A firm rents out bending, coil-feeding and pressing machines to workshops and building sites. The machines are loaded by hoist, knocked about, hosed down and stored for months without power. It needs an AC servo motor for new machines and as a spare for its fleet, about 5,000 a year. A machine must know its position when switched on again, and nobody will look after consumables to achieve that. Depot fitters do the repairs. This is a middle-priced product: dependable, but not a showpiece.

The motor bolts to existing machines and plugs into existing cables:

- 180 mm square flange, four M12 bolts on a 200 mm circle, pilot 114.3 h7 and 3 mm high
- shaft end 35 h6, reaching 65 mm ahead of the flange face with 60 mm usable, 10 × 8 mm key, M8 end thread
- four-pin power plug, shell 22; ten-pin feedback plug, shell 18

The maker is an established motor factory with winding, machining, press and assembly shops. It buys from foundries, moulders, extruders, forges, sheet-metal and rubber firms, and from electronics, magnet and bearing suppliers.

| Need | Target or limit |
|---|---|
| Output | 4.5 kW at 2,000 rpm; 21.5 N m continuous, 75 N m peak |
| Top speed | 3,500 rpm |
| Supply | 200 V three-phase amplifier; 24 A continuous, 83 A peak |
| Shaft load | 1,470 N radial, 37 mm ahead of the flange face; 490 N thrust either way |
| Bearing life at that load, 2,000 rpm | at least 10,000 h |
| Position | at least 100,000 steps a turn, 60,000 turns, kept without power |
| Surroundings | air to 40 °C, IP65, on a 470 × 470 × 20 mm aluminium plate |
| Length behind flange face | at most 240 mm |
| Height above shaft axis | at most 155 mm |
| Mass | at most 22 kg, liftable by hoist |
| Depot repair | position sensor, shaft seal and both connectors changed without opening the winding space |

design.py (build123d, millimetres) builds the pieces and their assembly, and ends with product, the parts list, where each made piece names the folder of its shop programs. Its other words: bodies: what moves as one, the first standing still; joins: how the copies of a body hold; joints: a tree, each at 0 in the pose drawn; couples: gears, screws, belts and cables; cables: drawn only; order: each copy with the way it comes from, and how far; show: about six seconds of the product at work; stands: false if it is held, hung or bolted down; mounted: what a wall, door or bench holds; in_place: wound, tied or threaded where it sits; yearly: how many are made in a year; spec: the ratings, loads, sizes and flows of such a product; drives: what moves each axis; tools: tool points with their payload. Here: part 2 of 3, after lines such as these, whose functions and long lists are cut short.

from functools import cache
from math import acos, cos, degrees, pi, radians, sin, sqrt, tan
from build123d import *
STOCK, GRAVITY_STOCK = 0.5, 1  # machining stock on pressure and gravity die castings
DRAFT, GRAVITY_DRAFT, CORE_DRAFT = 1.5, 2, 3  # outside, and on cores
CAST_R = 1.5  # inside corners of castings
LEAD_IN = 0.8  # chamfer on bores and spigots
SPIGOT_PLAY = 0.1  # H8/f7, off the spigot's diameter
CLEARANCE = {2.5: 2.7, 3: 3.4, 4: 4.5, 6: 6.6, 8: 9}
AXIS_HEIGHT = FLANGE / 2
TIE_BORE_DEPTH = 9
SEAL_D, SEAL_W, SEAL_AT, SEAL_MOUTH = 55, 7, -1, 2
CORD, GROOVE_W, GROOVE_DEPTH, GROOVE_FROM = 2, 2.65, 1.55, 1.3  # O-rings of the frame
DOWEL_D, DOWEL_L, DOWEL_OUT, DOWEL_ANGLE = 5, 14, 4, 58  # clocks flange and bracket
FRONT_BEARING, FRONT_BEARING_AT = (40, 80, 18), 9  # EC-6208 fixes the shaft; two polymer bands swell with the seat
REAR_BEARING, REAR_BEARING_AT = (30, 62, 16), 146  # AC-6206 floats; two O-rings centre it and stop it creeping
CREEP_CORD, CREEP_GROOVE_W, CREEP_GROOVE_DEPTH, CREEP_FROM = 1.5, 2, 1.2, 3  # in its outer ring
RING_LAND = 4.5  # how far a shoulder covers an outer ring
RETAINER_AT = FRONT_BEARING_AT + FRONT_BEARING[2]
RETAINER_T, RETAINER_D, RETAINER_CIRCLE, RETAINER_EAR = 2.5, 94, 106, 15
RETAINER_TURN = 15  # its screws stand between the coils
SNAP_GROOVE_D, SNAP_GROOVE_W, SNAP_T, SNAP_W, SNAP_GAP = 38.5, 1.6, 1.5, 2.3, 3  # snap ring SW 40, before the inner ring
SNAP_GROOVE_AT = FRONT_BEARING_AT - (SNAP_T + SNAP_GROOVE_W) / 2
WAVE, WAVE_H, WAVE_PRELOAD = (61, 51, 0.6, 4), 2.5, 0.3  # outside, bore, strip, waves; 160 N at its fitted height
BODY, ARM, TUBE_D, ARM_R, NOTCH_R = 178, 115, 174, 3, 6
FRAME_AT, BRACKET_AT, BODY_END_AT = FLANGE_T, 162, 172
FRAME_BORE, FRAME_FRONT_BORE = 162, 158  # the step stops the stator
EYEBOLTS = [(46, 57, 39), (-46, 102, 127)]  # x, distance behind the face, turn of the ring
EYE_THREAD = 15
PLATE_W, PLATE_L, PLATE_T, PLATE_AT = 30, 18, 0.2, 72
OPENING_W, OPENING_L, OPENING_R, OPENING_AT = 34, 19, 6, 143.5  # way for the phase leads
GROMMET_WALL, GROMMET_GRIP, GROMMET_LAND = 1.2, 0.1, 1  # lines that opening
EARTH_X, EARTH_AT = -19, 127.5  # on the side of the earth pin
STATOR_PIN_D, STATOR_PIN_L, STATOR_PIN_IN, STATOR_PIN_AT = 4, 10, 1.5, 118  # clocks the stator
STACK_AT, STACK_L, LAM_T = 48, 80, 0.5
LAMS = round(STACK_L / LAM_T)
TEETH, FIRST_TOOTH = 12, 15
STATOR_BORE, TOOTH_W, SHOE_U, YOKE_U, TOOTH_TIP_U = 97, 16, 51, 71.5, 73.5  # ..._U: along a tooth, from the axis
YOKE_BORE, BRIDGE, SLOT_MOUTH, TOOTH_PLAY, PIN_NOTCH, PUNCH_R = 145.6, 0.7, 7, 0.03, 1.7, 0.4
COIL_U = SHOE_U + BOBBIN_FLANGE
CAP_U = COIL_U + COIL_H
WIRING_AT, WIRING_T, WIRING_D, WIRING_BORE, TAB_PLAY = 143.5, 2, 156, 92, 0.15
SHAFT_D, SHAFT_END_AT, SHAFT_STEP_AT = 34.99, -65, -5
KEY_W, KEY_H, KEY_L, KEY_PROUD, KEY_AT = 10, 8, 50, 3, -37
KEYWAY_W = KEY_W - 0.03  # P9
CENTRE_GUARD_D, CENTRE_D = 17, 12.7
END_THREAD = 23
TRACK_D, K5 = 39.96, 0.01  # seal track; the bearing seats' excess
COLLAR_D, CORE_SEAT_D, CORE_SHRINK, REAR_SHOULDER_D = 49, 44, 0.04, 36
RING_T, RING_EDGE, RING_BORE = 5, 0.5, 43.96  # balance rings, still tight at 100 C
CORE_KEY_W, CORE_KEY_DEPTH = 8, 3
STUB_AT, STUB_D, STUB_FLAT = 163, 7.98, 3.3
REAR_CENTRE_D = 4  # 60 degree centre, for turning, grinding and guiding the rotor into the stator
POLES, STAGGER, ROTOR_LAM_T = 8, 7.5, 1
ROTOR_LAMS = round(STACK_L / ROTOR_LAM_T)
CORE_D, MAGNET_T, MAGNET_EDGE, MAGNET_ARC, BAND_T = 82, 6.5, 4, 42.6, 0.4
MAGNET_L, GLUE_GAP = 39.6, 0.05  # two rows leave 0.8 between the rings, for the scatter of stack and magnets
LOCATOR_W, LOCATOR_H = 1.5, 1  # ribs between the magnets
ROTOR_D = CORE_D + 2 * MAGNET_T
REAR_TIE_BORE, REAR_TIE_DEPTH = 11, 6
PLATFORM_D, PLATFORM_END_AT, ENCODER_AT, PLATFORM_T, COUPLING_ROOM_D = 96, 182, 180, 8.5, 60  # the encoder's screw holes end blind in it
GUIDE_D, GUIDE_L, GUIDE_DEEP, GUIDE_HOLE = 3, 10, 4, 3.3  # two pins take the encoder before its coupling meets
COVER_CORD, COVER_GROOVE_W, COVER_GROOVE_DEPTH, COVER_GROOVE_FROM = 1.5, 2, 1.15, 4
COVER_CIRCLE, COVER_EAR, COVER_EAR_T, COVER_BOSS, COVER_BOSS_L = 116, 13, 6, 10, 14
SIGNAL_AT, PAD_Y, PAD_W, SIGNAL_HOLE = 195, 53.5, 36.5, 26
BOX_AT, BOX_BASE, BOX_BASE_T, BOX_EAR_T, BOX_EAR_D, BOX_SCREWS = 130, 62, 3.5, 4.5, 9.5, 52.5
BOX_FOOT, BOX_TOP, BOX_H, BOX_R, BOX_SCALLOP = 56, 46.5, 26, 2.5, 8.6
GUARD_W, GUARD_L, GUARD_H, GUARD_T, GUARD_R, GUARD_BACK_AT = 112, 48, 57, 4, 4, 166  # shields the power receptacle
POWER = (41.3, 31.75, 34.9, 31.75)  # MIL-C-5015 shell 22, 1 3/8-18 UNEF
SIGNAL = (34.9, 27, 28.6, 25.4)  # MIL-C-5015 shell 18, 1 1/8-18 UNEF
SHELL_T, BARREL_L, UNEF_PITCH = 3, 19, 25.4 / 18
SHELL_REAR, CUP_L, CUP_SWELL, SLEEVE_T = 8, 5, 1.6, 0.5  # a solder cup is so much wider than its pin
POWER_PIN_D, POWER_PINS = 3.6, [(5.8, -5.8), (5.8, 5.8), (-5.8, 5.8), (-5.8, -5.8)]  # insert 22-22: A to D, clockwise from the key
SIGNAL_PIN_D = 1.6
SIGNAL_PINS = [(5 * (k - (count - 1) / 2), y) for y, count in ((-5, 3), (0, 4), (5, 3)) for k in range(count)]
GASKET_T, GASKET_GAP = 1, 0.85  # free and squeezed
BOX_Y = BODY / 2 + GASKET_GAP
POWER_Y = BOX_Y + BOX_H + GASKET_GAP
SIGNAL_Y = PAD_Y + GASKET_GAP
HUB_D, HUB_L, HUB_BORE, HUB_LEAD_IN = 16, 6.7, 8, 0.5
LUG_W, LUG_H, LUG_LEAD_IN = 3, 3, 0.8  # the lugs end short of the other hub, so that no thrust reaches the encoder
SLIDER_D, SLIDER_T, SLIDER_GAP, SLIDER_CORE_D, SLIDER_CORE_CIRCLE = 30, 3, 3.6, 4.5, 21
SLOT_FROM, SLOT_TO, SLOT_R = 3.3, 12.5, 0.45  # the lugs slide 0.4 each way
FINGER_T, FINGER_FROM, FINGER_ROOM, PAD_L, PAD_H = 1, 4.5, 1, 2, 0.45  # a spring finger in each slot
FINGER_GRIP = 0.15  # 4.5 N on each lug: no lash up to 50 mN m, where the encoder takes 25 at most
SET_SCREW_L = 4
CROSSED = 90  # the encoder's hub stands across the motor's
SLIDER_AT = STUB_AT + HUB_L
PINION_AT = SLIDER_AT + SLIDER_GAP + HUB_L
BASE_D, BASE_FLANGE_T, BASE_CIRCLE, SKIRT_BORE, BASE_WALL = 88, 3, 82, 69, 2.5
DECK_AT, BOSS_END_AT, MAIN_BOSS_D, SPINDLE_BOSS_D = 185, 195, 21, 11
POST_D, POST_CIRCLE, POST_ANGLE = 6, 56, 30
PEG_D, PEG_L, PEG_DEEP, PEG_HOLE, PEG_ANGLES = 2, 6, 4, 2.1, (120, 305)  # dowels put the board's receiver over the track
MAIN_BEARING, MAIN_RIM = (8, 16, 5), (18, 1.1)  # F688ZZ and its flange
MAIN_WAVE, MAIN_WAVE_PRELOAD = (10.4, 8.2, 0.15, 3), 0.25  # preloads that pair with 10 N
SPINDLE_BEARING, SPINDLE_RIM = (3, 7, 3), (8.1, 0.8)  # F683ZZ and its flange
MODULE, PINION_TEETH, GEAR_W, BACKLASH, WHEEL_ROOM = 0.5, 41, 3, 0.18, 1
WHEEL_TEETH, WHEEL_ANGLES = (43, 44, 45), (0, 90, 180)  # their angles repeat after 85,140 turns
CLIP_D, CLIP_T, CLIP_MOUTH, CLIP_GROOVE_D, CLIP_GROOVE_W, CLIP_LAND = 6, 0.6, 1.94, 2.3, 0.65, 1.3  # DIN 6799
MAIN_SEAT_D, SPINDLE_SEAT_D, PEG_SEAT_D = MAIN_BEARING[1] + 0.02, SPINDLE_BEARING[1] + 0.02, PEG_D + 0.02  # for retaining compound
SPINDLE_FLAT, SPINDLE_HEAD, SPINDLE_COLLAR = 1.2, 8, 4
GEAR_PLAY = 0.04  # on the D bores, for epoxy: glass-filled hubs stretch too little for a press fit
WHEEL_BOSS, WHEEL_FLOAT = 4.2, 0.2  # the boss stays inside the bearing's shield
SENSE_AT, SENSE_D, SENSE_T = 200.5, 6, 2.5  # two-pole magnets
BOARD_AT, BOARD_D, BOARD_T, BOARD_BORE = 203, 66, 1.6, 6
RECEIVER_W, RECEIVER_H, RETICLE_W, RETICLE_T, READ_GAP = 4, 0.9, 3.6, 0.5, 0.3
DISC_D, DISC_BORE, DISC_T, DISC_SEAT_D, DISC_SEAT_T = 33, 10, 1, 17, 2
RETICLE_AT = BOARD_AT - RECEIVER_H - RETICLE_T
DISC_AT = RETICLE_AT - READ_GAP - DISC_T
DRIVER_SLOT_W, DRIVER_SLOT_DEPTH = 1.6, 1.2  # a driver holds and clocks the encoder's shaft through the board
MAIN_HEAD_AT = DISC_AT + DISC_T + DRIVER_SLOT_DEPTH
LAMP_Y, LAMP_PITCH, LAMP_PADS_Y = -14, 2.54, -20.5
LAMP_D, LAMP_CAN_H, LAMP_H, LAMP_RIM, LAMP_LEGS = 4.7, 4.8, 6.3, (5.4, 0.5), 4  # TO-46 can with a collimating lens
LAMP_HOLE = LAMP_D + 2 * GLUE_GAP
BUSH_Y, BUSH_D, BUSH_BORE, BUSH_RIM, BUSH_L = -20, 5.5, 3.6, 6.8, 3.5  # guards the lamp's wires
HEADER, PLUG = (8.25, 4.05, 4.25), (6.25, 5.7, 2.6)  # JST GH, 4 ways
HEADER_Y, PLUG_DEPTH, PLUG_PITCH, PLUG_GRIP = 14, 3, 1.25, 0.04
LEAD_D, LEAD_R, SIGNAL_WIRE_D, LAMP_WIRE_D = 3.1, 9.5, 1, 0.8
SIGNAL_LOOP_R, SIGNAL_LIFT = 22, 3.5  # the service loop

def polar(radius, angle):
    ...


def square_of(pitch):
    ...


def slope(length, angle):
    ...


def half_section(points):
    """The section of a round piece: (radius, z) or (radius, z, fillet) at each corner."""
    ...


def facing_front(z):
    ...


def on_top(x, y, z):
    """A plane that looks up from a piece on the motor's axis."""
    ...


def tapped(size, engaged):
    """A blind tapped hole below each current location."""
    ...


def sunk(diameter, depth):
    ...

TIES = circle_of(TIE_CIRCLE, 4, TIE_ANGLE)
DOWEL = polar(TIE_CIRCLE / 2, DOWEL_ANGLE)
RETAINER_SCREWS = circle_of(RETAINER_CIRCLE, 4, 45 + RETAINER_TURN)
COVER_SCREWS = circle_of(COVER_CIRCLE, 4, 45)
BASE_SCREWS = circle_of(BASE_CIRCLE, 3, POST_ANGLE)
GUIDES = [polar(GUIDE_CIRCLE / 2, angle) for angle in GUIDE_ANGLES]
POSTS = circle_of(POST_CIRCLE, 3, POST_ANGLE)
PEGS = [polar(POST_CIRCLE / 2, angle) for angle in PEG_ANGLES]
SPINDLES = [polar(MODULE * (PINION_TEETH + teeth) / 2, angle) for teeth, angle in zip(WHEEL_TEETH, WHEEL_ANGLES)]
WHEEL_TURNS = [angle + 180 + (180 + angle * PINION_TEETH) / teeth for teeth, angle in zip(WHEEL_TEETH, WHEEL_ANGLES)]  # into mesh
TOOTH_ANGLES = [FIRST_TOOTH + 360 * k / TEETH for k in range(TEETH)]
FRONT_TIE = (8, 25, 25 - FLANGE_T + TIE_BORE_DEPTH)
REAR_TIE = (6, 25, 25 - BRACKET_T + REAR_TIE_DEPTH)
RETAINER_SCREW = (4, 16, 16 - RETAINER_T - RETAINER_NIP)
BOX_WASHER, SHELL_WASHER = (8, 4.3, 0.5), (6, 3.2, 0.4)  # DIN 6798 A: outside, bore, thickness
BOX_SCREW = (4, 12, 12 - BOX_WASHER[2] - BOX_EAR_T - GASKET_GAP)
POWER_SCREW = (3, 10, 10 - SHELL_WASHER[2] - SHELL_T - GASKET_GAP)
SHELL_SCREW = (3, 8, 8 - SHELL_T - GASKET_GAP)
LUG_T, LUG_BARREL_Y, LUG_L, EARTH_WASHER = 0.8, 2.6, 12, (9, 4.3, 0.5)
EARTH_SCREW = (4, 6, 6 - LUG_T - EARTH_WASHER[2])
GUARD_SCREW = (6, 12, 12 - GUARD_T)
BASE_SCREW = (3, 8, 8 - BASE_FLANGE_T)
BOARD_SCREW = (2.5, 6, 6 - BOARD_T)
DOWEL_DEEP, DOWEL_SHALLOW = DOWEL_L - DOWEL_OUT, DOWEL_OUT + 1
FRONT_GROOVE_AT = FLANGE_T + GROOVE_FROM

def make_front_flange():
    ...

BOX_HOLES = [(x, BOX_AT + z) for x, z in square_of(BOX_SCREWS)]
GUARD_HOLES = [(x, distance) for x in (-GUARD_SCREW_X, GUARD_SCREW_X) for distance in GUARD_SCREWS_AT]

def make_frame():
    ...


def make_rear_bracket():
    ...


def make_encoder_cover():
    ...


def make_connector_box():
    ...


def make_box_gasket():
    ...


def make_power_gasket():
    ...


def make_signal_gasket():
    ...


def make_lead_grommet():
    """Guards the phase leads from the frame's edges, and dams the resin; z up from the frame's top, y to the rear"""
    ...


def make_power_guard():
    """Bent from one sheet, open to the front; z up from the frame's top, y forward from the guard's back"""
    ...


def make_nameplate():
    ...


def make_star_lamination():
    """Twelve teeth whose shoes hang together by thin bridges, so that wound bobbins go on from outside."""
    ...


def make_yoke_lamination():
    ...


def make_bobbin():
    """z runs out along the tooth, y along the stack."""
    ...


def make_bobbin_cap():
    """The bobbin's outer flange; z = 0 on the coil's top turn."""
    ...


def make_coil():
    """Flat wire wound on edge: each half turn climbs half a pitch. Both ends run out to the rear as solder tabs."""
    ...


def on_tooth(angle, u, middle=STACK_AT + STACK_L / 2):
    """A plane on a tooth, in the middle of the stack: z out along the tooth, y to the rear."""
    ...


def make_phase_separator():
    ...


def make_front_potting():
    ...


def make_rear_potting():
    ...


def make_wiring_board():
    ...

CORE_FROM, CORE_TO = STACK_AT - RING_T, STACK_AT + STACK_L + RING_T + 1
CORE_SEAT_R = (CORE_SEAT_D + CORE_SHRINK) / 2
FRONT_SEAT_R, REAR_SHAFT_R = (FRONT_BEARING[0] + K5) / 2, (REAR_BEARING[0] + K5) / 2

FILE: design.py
SHAFT_FRONT = [(SHAFT_D / 2 - 1, SHAFT_END_AT), (SHAFT_D / 2, SHAFT_END_AT + 1), (SHAFT_D / 2, SHAFT_STEP_AT, 1),
               (TRACK_D / 2 - 0.6, SHAFT_STEP_AT), (TRACK_D / 2, SHAFT_STEP_AT + 1.5), (TRACK_D / 2, FRONT_BEARING_AT - 1),
               (FRONT_SEAT_R, FRONT_BEARING_AT - 0.5), (FRONT_SEAT_R, RETAINER_AT, 0.6), (COLLAR_D / 2 - 0.5, RETAINER_AT),
               (COLLAR_D / 2, RETAINER_AT + 0.5)]
SHAFT_REAR = [(STUB_D / 2 - 0.5, SLIDER_AT - 0.5), (STUB_D / 2, SLIDER_AT - 1), (STUB_D / 2, STUB_AT, 0.45),
              (REAR_SHAFT_R - LEAD_IN, STUB_AT), (REAR_SHAFT_R, STUB_AT - LEAD_IN), (REAR_SHAFT_R, REAR_BEARING_AT, 0.6),
              (REAR_SHOULDER_D / 2 - 0.3, REAR_BEARING_AT), (REAR_SHOULDER_D / 2, REAR_BEARING_AT - 0.3), (REAR_SHOULDER_D / 2, CORE_TO + 1, 1),
              (CORE_SEAT_R - 0.5, CORE_TO + 1), (CORE_SEAT_R, CORE_TO), (CORE_SEAT_R, CORE_FROM, 0.45), (COLLAR_D / 2, CORE_FROM)]
KEYWAY_FLOOR = SHAFT_D / 2 + KEY_PROUD - KEY_H
CORE_KEYWAY_FLOOR = CORE_SEAT_D / 2 - CORE_KEY_DEPTH


def make_shaft():
    with BuildPart() as shaft:
        revolve(half_section([(0, SHAFT_END_AT), *SHAFT_FRONT, *SHAFT_REAR[::-1], (0, SHAFT_REAR[0][1])]), Axis.Z)
        with Locations(facing_front(SHAFT_END_AT)):
            tapped(8, END_THREAD)
            for diameter, angle in ((CENTRE_GUARD_D, 118), (CENTRE_D, 60)):
                Cone(0, diameter / 2, diameter / 2 / tan(radians(angle / 2)), align=(Align.CENTER, Align.CENTER, Align.MAX), mode=Mode.SUBTRACT)
        with Locations((0, 0, SHAFT_REAR[0][1])):
            Cone(0, REAR_CENTRE_D / 2, REAR_CENTRE_D / 2 / tan(radians(30)), align=(Align.CENTER, Align.CENTER, Align.MAX), mode=Mode.SUBTRACT)
        with BuildSketch(Plane.XY.offset(SNAP_GROOVE_AT)):
            Circle(COLLAR_D / 2)
            Circle(SNAP_GROOVE_D / 2, mode=Mode.SUBTRACT)
        extrude(amount=SNAP_GROOVE_W, mode=Mode.SUBTRACT)
        with BuildSketch(on_top(0, KEYWAY_FLOOR, KEY_AT)):
            SlotOverall(KEY_L, KEYWAY_W, rotation=90)
        extrude(amount=KEY_H, mode=Mode.SUBTRACT)
        with BuildSketch(on_top(0, CORE_KEYWAY_FLOOR, (STACK_AT + CORE_TO + CORE_KEY_W) / 2)):
            SlotCenterToCenter(CORE_TO + CORE_KEY_W - STACK_AT, CORE_KEY_W, rotation=90)
        extrude(amount=KEY_H, mode=Mode.SUBTRACT)
        with BuildSketch(on_top(0, STUB_FLAT, STUB_AT + 1 + HUB_L / 2)):
            Rectangle(STUB_D, HUB_L)
        extrude(amount=STUB_D / 2, mode=Mode.SUBTRACT)
    return shaft.part


def make_rotor_lamination():
    """The magnets' ribs stand half the stagger off the key, so the second row is the same lamination turned over"""
    with BuildPart() as lamination:
        with BuildSketch():
            Circle(CORE_D / 2)
            with PolarLocations(CORE_D / 2, POLES, 180 / POLES + STAGGER / 2):
                RectangleRounded(2 * LOCATOR_H, LOCATOR_W, PUNCH_R)
            Circle(CORE_SEAT_D / 2, mode=Mode.SUBTRACT)
            with Locations((0, CORE_SEAT_D / 2)):
                RectangleRounded(CORE_KEY_W - 0.06, 2 * (CORE_KEY_DEPTH - 0.2), 0.5)
        extrude(amount=ROTOR_LAM_T)
    return lamination.part


def make_magnet():
    inner, edge, half = CORE_D / 2 + GLUE_GAP, CORE_D / 2 + MAGNET_EDGE, MAGNET_ARC / 2
    with BuildPart() as magnet:
        with BuildSketch():
            with BuildLine():
                ThreePointArc(polar(inner, -half), (inner, 0), polar(inner, half))
                ThreePointArc(polar(edge, -half), (ROTOR_D / 2, 0), polar(edge, half))
                for side in (-half, half):
                    Line(polar(inner, side), polar(edge, side))
            make_face()
        extrude(amount=MAGNET_L, dir=(0, 0, 1))
    return magnet.part


def make_magnet_band():
    with BuildPart() as band:
        with BuildSketch():
            Circle(ROTOR_D / 2 + BAND_T)
            Circle(ROTOR_D / 2 + 0.02, mode=Mode.SUBTRACT)
        extrude(amount=STACK_L + RING_T)
    return band.part


def make_balance_ring():
    with BuildPart() as balance:
        with BuildSketch():
            Circle(ROTOR_D / 2)
            Circle(RING_BORE / 2, mode=Mode.SUBTRACT)
        extrude(amount=RING_T)
        chamfer(balance.edges().filter_by(GeomType.CIRCLE), RING_EDGE)
    return balance.part


def make_bearing_retainer():
    with BuildPart() as retainer:
        with BuildSketch() as outline:
            Circle(RETAINER_D / 2)
            for angle in (45, 135):
                SlotCenterToCenter(RETAINER_CIRCLE, RETAINER_EAR, rotation=angle)
            fillet(outline.vertices().group_by(SortBy.DISTANCE)[0], 4)
            Circle(FRONT_BEARING[1] / 2 - RING_LAND, mode=Mode.SUBTRACT)
            with PolarLocations(RETAINER_CIRCLE / 2, 4, 45):
                Circle(CLEARANCE[4] / 2, mode=Mode.SUBTRACT)
        extrude(amount=RETAINER_T)
    return retainer.part


# ---------------------------------------------------------------- coupling and encoder
def make_coupling_hub():
    with BuildPart() as hub:
        with BuildSketch():
            Circle(HUB_D / 2)
        extrude(amount=HUB_L)
        with BuildSketch(Plane.YZ) as lugs:
            with Locations((0, HUB_L + LUG_H / 2)):
                Rectangle(LUG_W, LUG_H)
            chamfer(lugs.vertices().group_by(Axis.Y)[-1], LUG_LEAD_IN)
        extrude(amount=HUB_D, both=True)
        Cylinder(HUB_D / 2, 2 * (HUB_L + LUG_H), mode=Mode.INTERSECT)
        with Locations(facing_front(0)):
            CounterSinkHole(HUB_BORE / 2, HUB_BORE / 2 + HUB_LEAD_IN, HUB_L + LUG_H, 90)
        with Locations(on_top(0, HUB_D / 2, HUB_L / 2)):
            sunk(3, HUB_D / 2)
    return hub.part


def make_coupling_slider():
    """In each slot a finger presses the lug against the other wall, whatever heat and wear do; it is drawn free."""
    pad = FINGER_GRIP - LUG_W / 2
    back = pad - PAD_H - FINGER_T
    with BuildSketch() as slot:
        Polygon((SLOT_FROM, LUG_W / 2), (SLOT_FROM, back - FINGER_ROOM), (SLOT_TO, back - FINGER_ROOM), (SLOT_TO, back), (FINGER_FROM, back),
                (FINGER_FROM, pad), (FINGER_FROM + PAD_L, pad), (FINGER_FROM + PAD_L + 2 * PAD_H, pad - PAD_H), (SLOT_TO, pad - PAD_H),
                (SLOT_TO, LUG_W / 2), align=None)
        fillet(slot.vertices(), SLOT_R)
    with BuildPart() as slider:
        with BuildSketch():
            Circle(SLIDER_D / 2)
            with PolarLocations(0, 4):
                add(slot.sketch, mode=Mode.SUBTRACT)
            with PolarLocations(SLIDER_CORE_CIRCLE / 2, 4, 38):
                Circle(SLIDER_CORE_D / 2, mode=Mode.SUBTRACT)
        extrude(amount=SLIDER_T)
    return slider.part


DECK_Z, BOSS_Z, POST_Z = DECK_AT - ENCODER_AT, BOSS_END_AT - ENCODER_AT, BOARD_AT - ENCODER_AT
BASE_R = (BASE_D - SPIGOT_PLAY) / 2
BASE_PILOT = [(SKIRT_BORE / 2 - 1, 0), (BASE_R - 0.5, 0), (BASE_R, 0.5), (BASE_R, BASE_FLANGE_T + 1)]


@cache
def base_casting():
    """Gears run under the deck, the optics above it; z = 0 on the bracket."""
    skirt, top = SKIRT_BORE / 2, DECK_Z + BASE_WALL
    with BuildPart() as casting:
        revolve(half_section([(0, DECK_Z), (skirt - 0.5, DECK_Z, 1), (skirt, -STOCK), (BASE_R + STOCK + 0.2, -STOCK), (BASE_R + STOCK, BASE_FLANGE_T),
                              (skirt + BASE_WALL, BASE_FLANGE_T, 0.8), (skirt + BASE_WALL - 0.3, top, CAST_R), (0, top)]), Axis.Z)
        with BuildSketch(Plane.XY.offset(top - 1)):
            Circle(MAIN_BOSS_D / 2 + 0.4)
            with Locations(*SPINDLES):
                Circle(SPINDLE_BOSS_D / 2 + 0.4)
        extrude(amount=BOSS_Z + STOCK - top + 1, taper=CORE_DRAFT)
        fillet(casting.edges(Select.NEW), 0.8)
        with BuildSketch(Plane.XY.offset(top - 1)):
            with Locations(*POSTS, *PEGS):
                Circle(POST_D / 2 + slope(POST_Z - top, 2))
        extrude(amount=POST_Z + STOCK - top + 1, taper=2)
        fillet(casting.edges(Select.NEW), 0.8)
        with BuildSketch(Plane.XY.offset(DECK_Z)):  # cored leads for the bearings' bores
            Circle(MAIN_BEARING[1] / 2 - 0.3)
            with Locations(*SPINDLES):
                Circle(SPINDLE_BEARING[1] / 2 - 0.3)
        extrude(amount=BOSS_Z + STOCK - DECK_Z, taper=CORE_DRAFT, mode=Mode.SUBTRACT)
    return casting.part


def make_encoder_base():
    with BuildPart() as base:
        add(base_casting())
        revolve(half_section([*BASE_PILOT, (BASE_R + 3, BASE_FLANGE_T + 1), (BASE_R + 3, -2), (BASE_PILOT[0][0], -2)]), Axis.Z, mode=Mode.SUBTRACT)
        # Bosses and posts are faced in one holding, since they set the reading gap
        with Locations((0, 0, BOSS_Z + 2 * STOCK)):
            sunk(MAIN_BOSS_D + 1, 2 * STOCK)
            with Locations(*SPINDLES):
                sunk(SPINDLE_BOSS_D + 1, 2 * STOCK)
        with Locations((0, 0, POST_Z + 2 * STOCK)):
            sunk(BASE_D, 2 * STOCK)
        with Locations(facing_front(DECK_Z)):
            CounterSinkHole(MAIN_SEAT_D / 2, MAIN_SEAT_D / 2 + 0.3, BOSS_Z, 90)
        with Locations(*[(x, y, BOSS_Z) for x, y in SPINDLES]):
            sunk(SPINDLE_SEAT_D, BOSS_Z)
        for y, diameter in ((LAMP_Y, LAMP_HOLE), (BUSH_Y, BUSH_D)):
            with Locations((0, y, BOSS_Z)):
                sunk(diameter, BOSS_Z)
        with Locations(*[(x, y, BASE_FLANGE_T) for x, y in BASE_SCREWS]):
            sunk(CLEARANCE[3], BASE_FLANGE_T)
        with Locations(*[(x, y, POST_Z) for x, y in POSTS]):
            tapped(BOARD_SCREW[0], BOARD_SCREW[2])
        with Locations(*[(x, y, POST_Z) for x, y in PEGS]):
            sunk(PEG_SEAT_D, PEG_DEEP)
            sunk(PEG_D - 0.2, PEG_DEEP + 1)
        with Locations(*[Pos(x, y) * Rot(180, 0, 0) for x, y in GUIDES]):
            CounterSinkHole(GUIDE_HOLE / 2, GUIDE_HOLE / 2 + 0.5, BASE_FLANGE_T, 90)
    return base.part


# The encoder's shaft and spindles have z = 0 at their heads, and run toward -z
MAIN_SHOULDER_Z, SPINDLE_SHOULDER_Z = BOSS_END_AT + MAIN_RIM[1] - MAIN_HEAD_AT, BOSS_END_AT + SPINDLE_RIM[1] - SENSE_AT
CLIP_GROOVE_Z = PINION_AT - CLIP_GROOVE_W - SENSE_AT
MAIN_END_Z, SPINDLE_END_Z = SLIDER_AT + SLIDER_GAP + 0.5 - MAIN_HEAD_AT, CLIP_GROOVE_Z - CLIP_LAND
MAIN_WAVE_AT = PINION_AT + GEAR_W  # the flat's end stops the pinion, and so sets the wave washer's height
MAIN_WAVE_H = DECK_AT - MAIN_RIM[1] - MAIN_WAVE_AT
MAIN_FLAT_Z, SPINDLE_FLAT_Z = MAIN_WAVE_AT - MAIN_HEAD_AT, DECK_AT - SPINDLE_RIM[1] - SENSE_AT
DISC_Z, MAIN_R, SPINDLE_R = DISC_AT - MAIN_HEAD_AT, STUB_D / 2, SPINDLE_BEARING[0] / 2 - 0.003
MAIN_TAIL = [(MAIN_R - 0.5, MAIN_END_Z), (MAIN_R, MAIN_END_Z + 0.5), (MAIN_R, MAIN_SHOULDER_Z), (DISC_BORE / 2, MAIN_SHOULDER_Z),
             (DISC_BORE / 2, DISC_Z - DISC_SEAT_T), (DISC_SEAT_D / 2, DISC_Z - DISC_SEAT_T), (DISC_SEAT_D / 2, DISC_Z)]
MAIN_HEAD = [(DISC_BORE / 2 - GLUE_GAP - 0.3, 0), (DISC_BORE / 2 - GLUE_GAP, -0.3), (DISC_BORE / 2 - GLUE_GAP, DISC_Z), (DISC_SEAT_D / 2, DISC_Z)]
SPINDLE_TAIL = [(SPINDLE_R - 0.3, SPINDLE_END_Z), (SPINDLE_R, SPINDLE_END_Z + 0.3), (SPINDLE_R, SPINDLE_SHOULDER_Z),
                (SPINDLE_COLLAR / 2, SPINDLE_SHOULDER_Z), (SPINDLE_COLLAR / 2, SPINDLE_SHOULDER_Z + 0.7),
                (SPINDLE_HEAD / 2, SPINDLE_SHOULDER_Z + 0.7), (SPINDLE_HEAD / 2, 0)]
SENSE_POCKET = SENSE_D + 2 * GLUE_GAP


def make_encoder_shaft():
    with BuildPart() as shaft:
        revolve(half_section([(0, MAIN_END_Z), *MAIN_TAIL, *MAIN_HEAD[-2::-1], (0, 0)]), Axis.Z)
        with BuildSketch(on_top(0, STUB_FLAT, (MAIN_END_Z + MAIN_FLAT_Z) / 2)):
            Rectangle(2 * MAIN_R, MAIN_FLAT_Z - MAIN_END_Z)
        extrude(amount=MAIN_R, mode=Mode.SUBTRACT)
        with BuildSketch():
            Rectangle(DISC_SEAT_D, DRIVER_SLOT_W)
        extrude(amount=-DRIVER_SLOT_DEPTH, mode=Mode.SUBTRACT)
    return shaft.part


def make_counter_spindle():
    with BuildPart() as spindle:
        revolve(half_section([(0, SPINDLE_END_Z), *SPINDLE_TAIL, (0, 0)]), Axis.Z)
        sunk(SENSE_POCKET, SENSE_T)
        with BuildSketch(Plane.XY.offset(CLIP_GROOVE_Z)):
            Circle(SPINDLE_HEAD / 2)
            Circle(CLIP_GROOVE_D / 2, mode=Mode.SUBTRACT)
        extrude(amount=CLIP_GROOVE_W, mode=Mode.SUBTRACT)
        with BuildSketch(on_top(0, SPINDLE_FLAT, (SPINDLE_END_Z + SPINDLE_FLAT_Z) / 2)):
            Rectangle(2 * SPINDLE_R, SPINDLE_FLAT_Z - SPINDLE_END_Z)
        extrude(amount=SPINDLE_R, mode=Mode.SUBTRACT)
    return spindle.part


def gear_outline(teeth):
    """Involute teeth of 20 degrees, one of them on +x."""
    pitch_r = MODULE * teeth / 2
    base_r, root_r, tip_r = pitch_r * cos(radians(20)), pitch_r - 1.4 * MODULE, pitch_r + MODULE

    def half_angle(r):
        pressure = acos(min(base_r / r, 1))
        return degrees((pi * MODULE - BACKLASH) / 4 / pitch_r + tan(radians(20)) - radians(20) - tan(pressure) + pressure)

    with BuildLine() as tooth:
        for side in (-1, 1):
            ThreePointArc(*[polar(r, side * half_angle(r)) for r in (root_r, pitch_r, tip_r)])
        Line(polar(tip_r, -half_angle(tip_r)), polar(tip_r, half_angle(tip_r)))
        Line(polar(root_r, half_angle(root_r)), polar(root_r, 360 / teeth - half_angle(root_r)))
    with BuildSketch() as outline:
        make_face([edge.rotate(Axis.Z, 360 * k / teeth) for k in range(teeth) for edge in tooth.edges()])
    return outline.sketch


def gear(teeth, bore_r, flat, flat_angle, boss_d, length):
    """A gear on a D bore; a boss, if longer than the teeth, faces the bearing's inner ring."""
    with BuildPart() as wheel:
        extrude(gear_outline(teeth), amount=GEAR_W, dir=(0, 0, 1))
        Cylinder(boss_d / 2, length, align=(Align.CENTER, Align.CENTER, Align.MIN))
        with BuildSketch():
            Circle(bore_r)
            with Locations(polar(flat + bore_r, flat_angle)):
                Rectangle(2 * bore_r, 2 * bore_r, mode=Mode.SUBTRACT)
        extrude(amount=length, mode=Mode.SUBTRACT)
    return wheel.part


def make_pinion():
    return gear(PINION_TEETH, MAIN_R + GEAR_PLAY / 2, STUB_FLAT + GEAR_PLAY / 2, 90 + CROSSED, DISC_BORE, GEAR_W)


def counter_wheel(teeth):
    return gear(teeth, SPINDLE_R + GEAR_PLAY / 2, SPINDLE_FLAT + GEAR_PLAY / 2, 90, WHEEL_BOSS,
                DECK_AT - SPINDLE_RIM[1] - WHEEL_FLOAT - PINION_AT)


def make_counter_wheel_a():
    return counter_wheel(WHEEL_TEETH[0])


def make_counter_wheel_b():
    return counter_wheel(WHEEL_TEETH[1])


def make_counter_wheel_c():
    return counter_wheel(WHEEL_TEETH[2])


def make_encoder_board():
    with BuildPart() as board:
        with BuildSketch():
            Circle(BOARD_D / 2)
            with Locations(*POSTS):
                Circle(CLEARANCE[2.5] / 2, mode=Mode.SUBTRACT)
            with Locations(*PEGS):
                Circle(PEG_HOLE / 2, mode=Mode.SUBTRACT)
            Circle(BOARD_BORE / 2, mode=Mode.SUBTRACT)
        extrude(amount=BOARD_T)
    return board.part


# ---------------------------------------------------------------- bought parts
def ring(outside, bore, width):
    with BuildPart() as part:
        with BuildSketch():
            Circle(outside / 2)
            if bore:
                Circle(bore / 2, mode=Mode.SUBTRACT)
        extrude(amount=width)
    return part.part


def race_radii(size):
    """Outside of the inner ring, and inside of the outer ring."""
    bore, outside, _ = size
    return bore / 2 + 0.15 * (outside - bore), outside / 2 - 0.14 * (outside - bore)


def ball_track(size, play, mode):
    bore, outside, width = size
    with Locations((0, 0, width / 2)):
        Torus((bore + outside) / 4, 0.14 * (outside - bore) + play, mode=mode)


def inner_ring(size):
    bore, _, width = size
    edge, top = min(width / 18, 1), race_radii(size)[0]
    with BuildPart() as part:
        revolve(half_section([(bore / 2, 0, edge), (top, 0), (top, width), (bore / 2, width, edge)]), Axis.Z)
        ball_track(size, 0.02, Mode.SUBTRACT)
    return part.part


def outer_ring(size, rim=None):
    """A flanged bearing has its rim at z = 0. Outer ring, balls and shields are one body"""
    _, outside, width = size
    (low, high), edge, sunk_by = race_radii(size), min(width / 18, 1), width / 20
    front = [(rim[0] / 2, 0), (rim[0] / 2, rim[1]), (outside / 2, rim[1])] if rim else [(outside / 2, 0, edge)]
    with BuildPart() as part:
        revolve(half_section([(low + 0.05, sunk_by), (high, sunk_by), (high, 0), *front, (outside / 2, width, edge), (high, width),
                              (high, width - sunk_by), (low + 0.05, width - sunk_by)]), Axis.Z)
        ball_track(size, 0, Mode.ADD)
    return part.part


CREEP_GROOVES = (CREEP_FROM, REAR_BEARING[2] - CREEP_FROM)


def make_rear_bearing_outer():
    with BuildPart() as part:
        add(outer_ring(REAR_BEARING))
        with Locations(*[(0, 0, z - CREEP_GROOVE_W / 2) for z in CREEP_GROOVES]):
            add(ring(REAR_BEARING[1] + 1, REAR_BEARING[1] - 2 * CREEP_GROOVE_DEPTH, CREEP_GROOVE_W), mode=Mode.SUBTRACT)
    return part.part


def make_oil_seal():
    outer, lip = SEAL_D / 2, TRACK_D / 2 - 0.15
    with BuildPart() as seal:
        revolve(half_section([(outer, 0, 0.5), (outer, SEAL_W), (outer - 1.5, SEAL_W), (outer - 1.5, 2), (lip + 3, 2), (lip + 3, SEAL_W - 1),
                              (lip + 1, SEAL_W - 1), (lip, SEAL_W - 2), (lip + 1.2, 2), (lip + 0.3, 0.3), (lip + 2.5, 0), (lip + 3, 0.8),
                              (outer - 2.5, 0.8), (outer - 2, 0)]), Axis.Z)
    return seal.part


def make_snap_ring():
    with BuildPart() as snap:
        with BuildSketch():
            Circle(SNAP_GROOVE_D / 2 + SNAP_W)
            Circle(SNAP_GROOVE_D / 2, mode=Mode.SUBTRACT)
            with Locations((0, -SNAP_GROOVE_D / 2)):
                Rectangle(SNAP_GAP, 3 * SNAP_W, mode=Mode.SUBTRACT)
        extrude(amount=SNAP_T)
    return snap.part


def make_spindle_clip():
    with BuildPart() as clip:
        with BuildSketch():
            Circle(CLIP_D / 2)
            Circle(CLIP_GROOVE_D / 2, mode=Mode.SUBTRACT)
            Rectangle(CLIP_D, CLIP_MOUTH, align=(Align.MIN, Align.CENTER), mode=Mode.SUBTRACT)
        extrude(amount=CLIP_T)
    return clip.part


def wave_washer(size, height):
    """Drawn taller than its room, by what it presses with."""
    outside, bore, strip, waves = size
    with BuildPart() as wave:
        steps = 8
        for k in range(steps + 1):
            with BuildSketch(Plane.XZ.rotated((0, 0, 360 / waves * k / steps))):
                with Locations(((outside + bore) / 4, strip / 2 + (height - strip) * (1 - cos(2 * pi * k / steps)) / 2)):
                    Rectangle((outside - bore) / 2, strip)
        loft()
    with BuildPart() as washer:
        with PolarLocations(0, waves):
            add(wave.part)
    return washer.part


def toothed_washer(outside, bore, thickness):
    with BuildPart() as washer:
        with BuildSketch():
            Circle(outside / 2)
            Circle(bore / 2, mode=Mode.SUBTRACT)
            with PolarLocations(outside / 2, 10):
                Rectangle((outside - bore) / 2, outside / 20, mode=Mode.SUBTRACT)
        extrude(amount=thickness)
    return washer.part


def o_ring(bore, cord):
    with BuildPart() as part:
        Torus((bore + cord) / 2, cord / 2)
    return part.part


def cap_screw(size, length):
    head, socket = {3: (5.5, 2.5), 4: (7, 3), 6: (10, 5), 8: (13, 6)}[size]
    tip = min(0.12 * size, 0.6)
    with BuildPart() as screw:
        revolve(half_section([(0, -length), (size / 2 - tip, -length), (size / 2, tip - length), (size / 2, 0), (head / 2, 0),
                              (head / 2, 0.9 * size), (head / 2 - 0.1 * size, size), (0, size)]), Axis.Z)
        with BuildSketch(Plane.XY.offset(size)):
            RegularPolygon(socket / 2, 6, major_radius=False)
        extrude(amount=-0.55 * size, mode=Mode.SUBTRACT)
    return screw.part


def pan_screw(size, length):
    head, high = {2.5: (5, 2.1), 3: (5.6, 2.4), 4: (8, 3.1)}[size]
    tip = 0.12 * size
    with BuildPart() as screw:
        revolve(half_section([(0, -length), (size / 2 - tip, -length), (size / 2, tip - length), (size / 2, 0), (head / 2, 0),
                              (head / 2, high, 0.55 * high), (0, high)]), Axis.Z)
        with BuildSketch(Plane.XY.offset(high)):
            for angle in (0, 90):
                Rectangle(0.55 * head, 0.13 * head, rotation=angle)
        extrude(amount=-0.6 * high, mode=Mode.SUBTRACT)
    return screw.part


def button_screw(size, length):
    head, high, socket = {4: (7.6, 2.2, 2.5)}[size]
    tip = 0.12 * size
    with BuildPart() as screw:
        revolve(half_section([(0, -length), (size / 2 - tip, -length), (size / 2, tip - length), (size / 2, 0), (head / 2, 0),
                              (head / 2, 0.15 * high), (0.45 * head, 0.4 * high), (0.2 * head, high), (0, high)]), Axis.Z)
        with BuildSketch(Plane.XY.offset(high)):
            RegularPolygon(socket / 2, 6, major_radius=False)
        extrude(amount=-0.6 * high, mode=Mode.SUBTRACT)
    return screw.part


def set_screw(size, length):
    with BuildPart() as screw:
        revolve(half_section([(0, -length), (0.38 * size, -length), (size / 2, 0.12 * size - length), (size / 2, 0), (0, 0)]), Axis.Z)
        with BuildSketch():
            RegularPolygon(size / 4, 6, major_radius=False)
        extrude(amount=-0.52 * size, mode=Mode.SUBTRACT)
    return screw.part


def dowel(diameter, length):
    with BuildPart() as pin:
        Cylinder(diameter / 2, length, align=(Align.CENTER, Align.CENTER, Align.MIN))
        chamfer(pin.edges().filter_by(GeomType.CIRCLE), diameter / 10)
    return pin.part


def make_key():
    with BuildPart() as key:
        with BuildSketch():
            SlotOverall(KEY_L, KEY_W, rotation=90)
        extrude(amount=KEY_H)
        chamfer(key.edges().group_by(Axis.Z)[0] + key.edges().group_by(Axis.Z)[-1], 0.5)
    return key.part


def make_eyebolt():
    """M8 eyebolt: ring 20 inside and 6.3 thick, its centre 17 above the collar's face."""
    with BuildPart() as eyebolt:
        revolve(half_section([(0, -EYE_THREAD), (3.3, -EYE_THREAD), (4, 0.7 - EYE_THREAD), (4, 0), (8, 0), (8, 5, 1.5), (3, 6.5), (0, 6.5)]), Axis.Z)
        with Locations((0, 0, 17)):
            Torus(13.15, 3.15, rotation=(90, 90, 0))
        with BuildSketch(Plane.XY.offset(4)):  # the ring's root flares into the collar
            Ellipse(6, 7.4)
        with BuildSketch(Plane.XY.offset(7.5)):
            Ellipse(2.6, 7.4)
        loft()
        with Locations((0, 0, 17)):
            Cylinder(9.95, 20, rotation=(0, 90, 0), mode=Mode.SUBTRACT)
    return eyebolt.part


def receptacle(shell, pins, pin_d):
    """A box-mounting receptacle: square flange on z = 0, threaded barrel above, solder cups below."""
    flange, pitch, barrel, rear = shell
    top, r = SHELL_T + BARREL_L, barrel / 2
    crests = [top - 3.5 - k * UNEF_PITCH for k in range(int((BARREL_L - 5.5) / UNEF_PITCH))]
    ridges = [p for z in crests for p in ((r, z), (r - 0.7, z - 0.42 * UNEF_PITCH), (r, z - 0.84 * UNEF_PITCH))]
    with BuildPart() as part:
        with BuildSketch():
            RectangleRounded(flange, flange, (flange - pitch) / 2)
            with Locations(*square_of(pitch)):
                Circle(1.6, mode=Mode.SUBTRACT)
        extrude(amount=SHELL_T)
        revolve(half_section([(0, -SHELL_REAR), (0, SHELL_T + 2), (r - 2, SHELL_T + 2), (r - 2, top), (r - 0.8, top), (r, top - 1), *ridges,
                              (r, SHELL_T + 2), (r - 0.8, SHELL_T + 1.2), (r - 0.8, 1), (rear / 2, 1), (rear / 2, -SHELL_REAR)]), Axis.Z)
        with Locations((0, 2.5 - r, SHELL_T)):  # polarising key
            Box(2, 2, BARREL_L - 2, align=(Align.CENTER, Align.CENTER, Align.MIN))
        with Locations(*pins):
            add(Solid.revolve(half_section([(0, 0), (pin_d / 2, 0), (pin_d / 2, top - 2.5, 0.45 * pin_d), (0, top - 2.5)]).face(), 360, Axis.Z))
        with BuildSketch(Plane.XY.offset(-SHELL_REAR)):
            with Locations(*pins):
                Circle(CUP_SWELL * pin_d / 2)
        extrude(amount=-CUP_L)
    return part.part


def make_earth_lug():
    with BuildPart() as lug:
        with BuildSketch():
            Circle(4.5)
            with Locations((6, 0)):
                Rectangle(8, 4.5)
            Circle(2.15, mode=Mode.SUBTRACT)
        extrude(amount=LUG_T)
        with BuildSketch(Plane.YZ.offset(LUG_L / 2)):
            with Locations((0, LUG_BARREL_Y)):
                Circle(2.5)
        extrude(amount=LUG_L / 2)
    return lug.part


def make_lamp():
    """z = 0 on the face of its rim, which seats under the deck."""
    rim, rim_t = LAMP_RIM
    with BuildPart() as lamp:
        revolve(half_section([(0, -rim_t), (rim / 2, -rim_t), (rim / 2, 0), (LAMP_D / 2, 0), (LAMP_D / 2, LAMP_CAN_H), (0, LAMP_CAN_H)]), Axis.Z)
        with Locations((0, 0, LAMP_H - 0.45 * LAMP_D)):
            Sphere(0.45 * LAMP_D)
        with Locations((0, 0, -rim_t)), GridLocations(LAMP_PITCH, 0, 2, 1):
            Cylinder(0.22, LAMP_LEGS, align=(Align.CENTER, Align.CENTER, Align.MAX))
    return lamp.part


def tile(width, thickness):
    with BuildPart() as part:
        Box(width, width, thickness, align=(Align.CENTER, Align.CENTER, Align.MIN))
    return part.part


def make_wire_bush():
    with BuildPart() as bush:
        revolve(half_section([(BUSH_BORE / 2, -BUSH_L), (BUSH_D / 2 - 0.3, -BUSH_L), (BUSH_D / 2 + 0.05, 0.5 - BUSH_L), (BUSH_D / 2 + 0.05, 0),
                              (BUSH_RIM / 2, 0), (BUSH_RIM / 2, 1), (BUSH_BORE / 2, 1)]), Axis.Z)
    return bush.part

def make_encoder_header():
    """Side-entry header on the board; its mouth looks along +y, and the slot for the latch keys the plug."""
    with BuildPart() as header:
        Box(HEADER[0], HEADER[1], HEADER[2], align=(Align.CENTER, Align.MAX, Align.MIN))
        with Locations((0, -PLUG_DEPTH, HEADER[2] / 2)):
            add(make_encoder_plug(PLUG_GRIP), mode=Mode.SUBTRACT)
    return header.part


def make_encoder_plug(less=0):
    with BuildPart() as plug:
        Box(PLUG[0] - less, PLUG[1], PLUG[2] - less, align=(Align.CENTER, Align.MIN, Align.CENTER))
        Box(2.5, PLUG[1], HEADER[2] / 2, align=(Align.CENTER, Align.MIN, Align.MIN))
    return plug.part


# ---------------------------------------------------------------- assembly
MOTOR = Plane((0, 0, AXIS_HEIGHT), x_dir=(-1, 0, 0), z_dir=(0, 1, 0)).location
OVER = Rot(0, 180, 0)  # turns a piece to face the front


def at(distance, x=0, y=0):
    return MOTOR * Pos(x, y, distance)


def top(x, y, distance):
    return MOTOR * on_top(x, y, distance).location


def on_spindle(k, distance):
    return at(distance, *SPINDLES[k]) * Rot(0, 0, WHEEL_TURNS[k])


def point(x, y, distance):
    return [round(v, 3) for v in at(distance, x, y).position]


MAGNET_AT = STACK_AT + (STACK_L / 2 - MAGNET_L) / 2
ROWS = [(MAGNET_AT, STAGGER / 2), (MAGNET_AT + STACK_L / 2, -STAGGER / 2)]
MAGNETS = [(start, turn + 360 * k / POLES) for start, turn in ROWS for k in range(POLES)]
HALF_STACK, COUNTERS = ROTOR_LAMS // 2, len(SPINDLES)
PLUG_AT = BOARD_AT + BOARD_T + HEADER[2] / 2

if __name__ == "__main__":
    star, yoke, core = make_star_lamination(), make_yoke_lamination(), make_rotor_lamination()
    bobbin, coil, cap, separator, magnet = make_bobbin(), make_coil(), make_bobbin_cap(), make_phase_separator(), make_magnet()
    balance_ring, hub, spindle, eyebolt = make_balance_ring(), make_coupling_hub(), make_counter_spindle(), make_eyebolt()
    front_tie, rear_tie, m4 = (cap_screw(*s[:2]) for s in (FRONT_TIE, REAR_TIE, BOX_SCREW))
    shell_screw, base_screw, board_screw = pan_screw(*SHELL_SCREW[:2]), cap_screw(*BASE_SCREW[:2]), pan_screw(*BOARD_SCREW[:2])
    grub, pin, sense_magnet = set_screw(3, SET_SCREW_L), dowel(DOWEL_D, DOWEL_L), ring(SENSE_D, 0, SENSE_T)
    main_inner, main_outer = inner_ring(MAIN_BEARING), outer_ring(MAIN_BEARING, MAIN_RIM)
    small_inner, small_outer = inner_ring(SPINDLE_BEARING), outer_ring(SPINDLE_BEARING, SPINDLE_RIM)
    main_seats = [at(DECK_AT - MAIN_RIM[1]), at(BOSS_END_AT + MAIN_RIM[1]) * OVER]
    small_seats = [place for p in SPINDLES for place in (at(DECK_AT - SPINDLE_RIM[1], *p), at(BOSS_END_AT + SPINDLE_RIM[1], *p) * OVER)]
    clip, guide, peg = make_spindle_clip(), dowel(GUIDE_D, GUIDE_L), dowel(PEG_D, PEG_L)
    retainer_screw, power_screw = button_screw(*RETAINER_SCREW[:2]), pan_screw(*POWER_SCREW[:2])
    box_washer, shell_washer = toothed_washer(*BOX_WASHER), toothed_washer(*SHELL_WASHER)
    guard_screw = cap_screw(*GUARD_SCREW[:2])
    sleeve = ring(CUP_SWELL * POWER_PIN_D + 2 * SLEEVE_T, CUP_SWELL * POWER_PIN_D - 0.04, CUP_L + 1)
    creep_ring = o_ring(REAR_BEARING[1] - 2 * CREEP_CORD, CREEP_CORD)
    squeeze = (GASKET_T - GASKET_GAP) / 2
    assembly = Compound(children=[
        at(0) * make_front_flange(),  # Front flange-1
        at(FRAME_AT) * make_frame(),  # Frame-1
        at(BRACKET_AT) * make_rear_bracket(),  # Rear bracket-1
        at(BODY_END_AT) * make_encoder_cover(),  # Encoder cover-1
        *[at(TIE_BORE_DEPTH, x, y) * OVER * front_tie for x, y in TIES],  # Flange screw
        *[at(BODY_END_AT - REAR_TIE_DEPTH, x, y) * rear_tie for x, y in TIES],  # Bracket screw
        *[at(BODY_END_AT + COVER_EAR_T, x, y) * m4 for x, y in COVER_SCREWS],  # Cover screw
        *[at(start, *DOWEL) * pin for start in (FRAME_AT - DOWEL_OUT, BRACKET_AT - DOWEL_DEEP)],  # Dowel
        at(FRONT_GROOVE_AT + GROOVE_W / 2) * o_ring(FRAME_FRONT_BORE - 2 * CORD, CORD),  # Front O-ring-1
        at(BRACKET_AT - GROOVE_FROM - GROOVE_W / 2) * o_ring(FRAME_BORE - 2 * CORD, CORD),  # Rear O-ring-1
        at(BODY_END_AT + COVER_GROOVE_FROM + COVER_GROOVE_W / 2) * o_ring(PLATFORM_D - 2 * COVER_CORD, COVER_CORD),  # Cover O-ring-1
        at(SEAL_AT) * make_oil_seal(),  # Oil seal-1
        *[top(x, BODY / 2, distance) * Rot(0, 0, turn) * eyebolt for x, distance, turn in EYEBOLTS],  # Eyebolt
        top(0, BODY / 2, PLATE_AT) * make_nameplate(),  # Nameplate-1
        top(0, BODY / 2 - squeeze, BOX_AT) * make_box_gasket(),  # Box gasket-1
        top(0, BOX_Y, BOX_AT) * make_connector_box(),  # Connector box-1
        *[top(x, BOX_Y + BOX_EAR_T, distance) * box_washer for x, distance in BOX_HOLES],  # Box washer
        *[top(x, BOX_Y + BOX_EAR_T + BOX_WASHER[2], distance) * m4 for x, distance in BOX_HOLES],  # Box screw
        top(0, BODY / 2, OPENING_AT) * make_lead_grommet(),  # Lead grommet-1
        top(0, BOX_Y + BOX_H - squeeze, BOX_AT) * make_power_gasket(),  # Power gasket-1
        top(0, POWER_Y, BOX_AT) * receptacle(POWER, POWER_PINS, POWER_PIN_D),  # Power receptacle-1
        *[top(x, POWER_Y - SHELL_REAR, BOX_AT + z) * OVER * sleeve for x, z in POWER_PINS],  # Cup sleeve
        *[top(x, POWER_Y + SHELL_T, BOX_AT + z) * shell_washer for x, z in square_of(POWER[1])],  # Receptacle washer
        *[top(x, POWER_Y + SHELL_T + SHELL_WASHER[2], BOX_AT + z) * power_screw for x, z in square_of(POWER[1])],  # Power screw
        top(0, BODY / 2, GUARD_BACK_AT) * Rot(0, 0, 180) * make_power_guard(),  # Power guard-1
        *[top(x, BODY / 2 + GUARD_T, distance) * guard_screw for x, distance in GUARD_HOLES],  # Guard screw
        top(0, PAD_Y - squeeze, SIGNAL_AT) * make_signal_gasket(),  # Signal gasket-1
        top(0, SIGNAL_Y, SIGNAL_AT) * receptacle(SIGNAL, SIGNAL_PINS, SIGNAL_PIN_D),  # Signal receptacle-1
        *[top(x, SIGNAL_Y + SHELL_T, SIGNAL_AT + z) * shell_screw for x, z in square_of(SIGNAL[1])],  # Receptacle screw
        top(EARTH_X, BODY / 2, EARTH_AT) * Rot(0, 0, 180) * make_earth_lug(),  # Earth lug-1
        top(EARTH_X, BODY / 2 + LUG_T, EARTH_AT) * ring(*EARTH_WASHER),  # Earth washer-1
        top(EARTH_X, BODY / 2 + LUG_T + EARTH_WASHER[2], EARTH_AT) * pan_screw(*EARTH_SCREW[:2]),  # Earth screw-1
        top(0, FRAME_BORE / 2 - STATOR_PIN_IN, STATOR_PIN_AT) * dowel(STATOR_PIN_D, STATOR_PIN_L),  # Stator pin-1
        *[at(STACK_AT + k * LAM_T) * yoke for k in range(LAMS)],  # Yoke lamination
        *[at(STACK_AT + k * LAM_T) * star for k in range(LAMS)],  # Star lamination
        *[MOTOR * on_tooth(angle, SHOE_U).location * bobbin for angle in TOOTH_ANGLES],  # Bobbin
        *[MOTOR * on_tooth(angle, COIL_U).location * coil for angle in TOOTH_ANGLES],  # Coil
        *[MOTOR * on_tooth(angle, CAP_U).location * cap for angle in TOOTH_ANGLES],  # Bobbin cap
        *[at(STACK_AT) * Rot(0, 0, angle + 180 / TEETH) * separator for angle in TOOTH_ANGLES],  # Phase separator
        at(STACK_AT) * make_front_potting(),  # Front potting-1
        at(STACK_AT + STACK_L) * make_rear_potting(),  # Rear potting-1
        at(WIRING_AT) * make_wiring_board(),  # Wiring board-1
        at(0) * make_shaft(),  # Shaft-1
        top(0, KEYWAY_FLOOR, KEY_AT) * make_key(),  # Key-1
        *[at(start) * balance_ring for start in (CORE_FROM, STACK_AT + STACK_L)],  # Balance ring
        *[at(STACK_AT + k * ROTOR_LAM_T) * core for k in range(HALF_STACK)],  # Rotor lamination
        *[at(STACK_AT + (k + 1) * ROTOR_LAM_T) * OVER * core for k in range(HALF_STACK, ROTOR_LAMS)],  # Rotor lamination
        *[at(start) * Rot(0, 0, angle) * magnet for start, angle in MAGNETS],  # Magnet
        at(STACK_AT - RING_T / 2) * make_magnet_band(),  # Magnet band-1
        at(FRONT_BEARING_AT) * inner_ring(FRONT_BEARING),  # Front bearing inner-1
        at(FRONT_BEARING_AT) * outer_ring(FRONT_BEARING),  # Front bearing outer-1
        at(REAR_BEARING_AT) * inner_ring(REAR_BEARING),  # Rear bearing inner-1
        at(REAR_BEARING_AT) * make_rear_bearing_outer(),  # Rear bearing outer-1
        *[at(REAR_BEARING_AT + z) * creep_ring for z in CREEP_GROOVES],  # Bearing O-ring
        at(FRONT_BEARING_AT - SNAP_T) * make_snap_ring(),  # Snap ring-1
        at(RETAINER_AT) * Rot(0, 0, RETAINER_TURN) * make_bearing_retainer(),  # Bearing retainer-1
        *[at(RETAINER_AT + RETAINER_T, x, y) * retainer_screw for x, y in RETAINER_SCREWS],  # Retainer screw
        at(REAR_BEARING_AT + REAR_BEARING[2] - WAVE_PRELOAD / 2) * wave_washer(WAVE, WAVE_H + WAVE_PRELOAD),  # Wave washer-1
        at(STUB_AT) * hub,  # Coupling hub-1
        at(PINION_AT) * Rot(0, 0, CROSSED) * OVER * hub,  # Coupling hub-2
        top(0, STUB_FLAT + SET_SCREW_L, STUB_AT + HUB_L / 2) * grub,  # Set screw-1
        MOTOR * Rot(0, 0, CROSSED) * on_top(0, STUB_FLAT + SET_SCREW_L, PINION_AT - HUB_L / 2).location * grub,  # Set screw-2
        at(SLIDER_AT + (SLIDER_GAP - SLIDER_T) / 2) * make_coupling_slider(),  # Coupling slider-1
        *[at(ENCODER_AT - GUIDE_DEEP, x, y) * guide for x, y in GUIDES],  # Guide pin
        at(ENCODER_AT) * make_encoder_base(),  # Encoder base-1
        *[at(ENCODER_AT + BASE_FLANGE_T, x, y) * base_screw for x, y in BASE_SCREWS],  # Encoder screw
        *[place * main_inner for place in main_seats],  # Encoder bearing inner
        *[place * main_outer for place in main_seats],  # Encoder bearing outer
        *[place * small_inner for place in small_seats],  # Spindle bearing inner
        *[place * small_outer for place in small_seats],  # Spindle bearing outer
        at(MAIN_HEAD_AT) * Rot(0, 0, CROSSED) * make_encoder_shaft(),  # Encoder shaft-1
        at(MAIN_WAVE_AT - MAIN_WAVE_PRELOAD / 2) * wave_washer(MAIN_WAVE, MAIN_WAVE_H + MAIN_WAVE_PRELOAD),  # Encoder wave washer-1
        *[on_spindle(k, SENSE_AT) * spindle for k in range(COUNTERS)],  # Counter spindle
        at(PINION_AT) * make_pinion(),  # Pinion-1
        on_spindle(0, PINION_AT) * make_counter_wheel_a(),  # Counter wheel A-1
        on_spindle(1, PINION_AT) * make_counter_wheel_b(),  # Counter wheel B-1
        on_spindle(2, PINION_AT) * make_counter_wheel_c(),  # Counter wheel C-1
        *[at(PINION_AT - CLIP_T, *p) * Rot(0, 0, angle + 180) * clip for p, angle in zip(SPINDLES, WHEEL_ANGLES)],  # Spindle clip
        at(DISC_AT) * ring(DISC_D, DISC_BORE, DISC_T),  # Code disc-1
        *[at(SENSE_AT - SENSE_T, *p) * sense_magnet for p in SPINDLES],  # Sensor magnet
        at(DECK_AT, 0, LAMP_Y) * make_lamp(),  # Lamp-1
        at(DECK_AT + BASE_WALL, 0, BUSH_Y) * make_wire_bush(),  # Wire bush-1
        *[at(BOARD_AT - PEG_DEEP, x, y) * peg for x, y in PEGS],  # Board dowel
        at(BOARD_AT) * make_encoder_board(),  # Encoder board-1
        at(BOARD_AT - RECEIVER_H, 0, LAMP_Y) * tile(RECEIVER_W, RECEIVER_H),  # Light receiver-1
        at(RETICLE_AT, 0, LAMP_Y) * tile(RETICLE_W, RETICLE_T),  # Reticle-1
        *[at(BOARD_AT + BOARD_T, x, y) * board_screw for x, y in POSTS],  # Board screw
        at(BOARD_AT + BOARD_T, 0, HEADER_Y) * make_encoder_header(),  # Encoder header-1
        at(PLUG_AT, 0, HEADER_Y - PLUG_DEPTH) * make_encoder_plug(),  # Encoder plug-1
    ])


# ---------------------------------------------------------------- product
FRONT, REAR, UP, DOWN = [0, -1, 0], [0, 1, 0], [0, 0, 1], [0, 0, -1]
PAINT = "#1c1c1b paint"


def copies(piece, count, first=1):
    return [f"{piece}-{k}" for k in range(first, first + count)]


def way(x, y, z):
    """A direction on the motor's axes, in the product's frame."""
    return [round(-x, 4), round(z, 4), round(y, 4)]


def put(what, direction=None, travel=30):
    step = {"put": what if isinstance(what, list) else [what]}
    return {**step, "from": direction, "travel": travel} if direction else step


def one_by_one(names, direction, travel):
    return [put(name, direction, travel) for name in names]


def from_outside(piece, angles, travel):
    return [put(name, way(*polar(1, angle), 0), travel) for name, angle in zip(copies(piece, len(angles)), angles)]


def bearing(name, k):
    return [f"{name} inner-{k}", f"{name} outer-{k}"]


def bonded(names):
    """Laminations carry a bonding varnish, and are baked into a stack."""
    return [[a, b, "glue"] for a, b in zip(names, names[1:])]


def made(folder, material, finish, **more):
    return {"folder": folder, "material": material, "finish": finish, **more}


def bought(name, material, finish, grams, **more):
    return {"bought": name, "material": material, "finish": finish, "grams": grams, **more}


def screw(standard, size, finish="blackened steel"):
    return {"bought": f"{standard} M{size[0]}x{size[1]}", "finish": finish}


def cable(d, finish, *points):
    return {"d": d, "finish": finish, "through": [["housing", point(*place), way(*heading)] for place, heading in points]}


def phase_lead(pad, pin, finish):
    """One bend behind the wiring board, on a slant through the grommet, and up into its cup."""
    (x, y), r, start, cup_z = pad, LEAD_R, WIRING_AT + WIRING_T, BOX_AT + pin[1]
    rise, back = polar(r, 45)
    slant = BODY / 2 + GROMMET_WALL - (y + r + rise)
    out = (x - (x - pin[0]) / 2 * (pin[1] > 0), BODY / 2 + GROMMET_WALL, start + back - slant)
    far = [((x + (pin[0] - x) / 3, POWER_CUPS_Y - r, cup_z + back), ((pin[0] - x) / r, 0.3, -1))] * (pin[1] < 0)
    return cable(LEAD_D, finish, ((x, y, start), (0, 0, 1)), ((x, y + r, start + r), (0, 1, 0)), ((x, y + r + rise, start + back), (0, 1, -1)),
                 (out, ((out[0] - x) / r, 1, -1)), *far, ((pin[0], POWER_CUPS_Y, cup_z), (0, 1, 0)))


def earth_lead(pin, finish):
    """Its loop on the floor of the box lets the lug be screwed down while the box is held aside."""
    r, y, x = LEAD_R, BODY / 2 + LUG_BARREL_Y, EARTH_X + LUG_L
    return cable(LEAD_D, finish, ((x, y, EARTH_AT), (1, 0, 0)), ((-x, y, EARTH_AT), (1, 0, 0)), ((r - x, y, EARTH_AT - r), (0, 0, -1)),
                 ((-x, y, EARTH_AT - 2 * r), (-1, 0, 0)), ((x + 3, y, EARTH_AT - 1.3 * r), (-0.5, 0.3, 1)),
                 ((pin[0], POWER_CUPS_Y, BOX_AT + pin[1]), (0, 1, 0)))


def signal_wire(k, finish):
    """Once round over the board, so that the plug can be worked with the cover lifted off."""
    out, cup_x, high = (1.5 - k) * PLUG_PITCH, SIGNAL_PINS[3 + k][0], PLUG_AT + SIGNAL_LIFT
    mouth, edge, r = HEADER_Y - PLUG_DEPTH + PLUG[1], BOARD_D / 2 + 2.5, 5.5
    loop = [((*polar(SIGNAL_LOOP_R + out, a), high), (*polar(1, a - 90), 0)) for a in (0, -90, -180)]
    return cable(SIGNAL_WIRE_D, finish, ((-out, mouth, PLUG_AT), (0, 1, 0)), ((r, mouth + r + out, PLUG_AT), (1, 0, 0)), *loop,
                 ((cup_x, edge - r, high), (0, 1, 0)), ((cup_x, edge, high - r), (0, 0, -1)), ((cup_x, SIGNAL_CUPS_Y, SIGNAL_AT), (0, 1, 0)))


def lamp_wire(side, finish):
    x, tip, turn = side * LAMP_PITCH / 2, DECK_AT - LAMP_RIM[1] - LAMP_LEGS, (LAMP_Y - BUSH_Y) / 2
    return cable(LAMP_WIRE_D, finish, ((x, LAMP_Y, tip), (0, 0, -1)), ((x, LAMP_Y - turn, tip - turn), (0, -1, 0)),
                 ((x, BUSH_Y, tip), (0, 0, 1)), ((x, BUSH_Y, DECK_AT + BUSH_L), (0, 0, 1)), ((x, LAMP_PADS_Y, BOARD_AT), (0, 0, 1)))


POWER_CUPS_Y, SIGNAL_CUPS_Y = POWER_Y - SHELL_REAR - CUP_L, SIGNAL_Y - SHELL_REAR - CUP_L
YOKES, STARS, CORES = copies("Yoke lamination", LAMS), copies("Star lamination", LAMS), copies("Rotor lamination", ROTOR_LAMS)
WHEELS = [(k, f"counter {letter.lower()}", f"Counter wheel {letter}-1") for k, letter in enumerate("ABC", 1)]
SLOT_ANGLES = [angle + 180 / TEETH for angle in TOOTH_ANGLES]

product = {
    "name": "AC servo motor, 180 mm flange, 4.5 kW",
    "yearly": 5000,
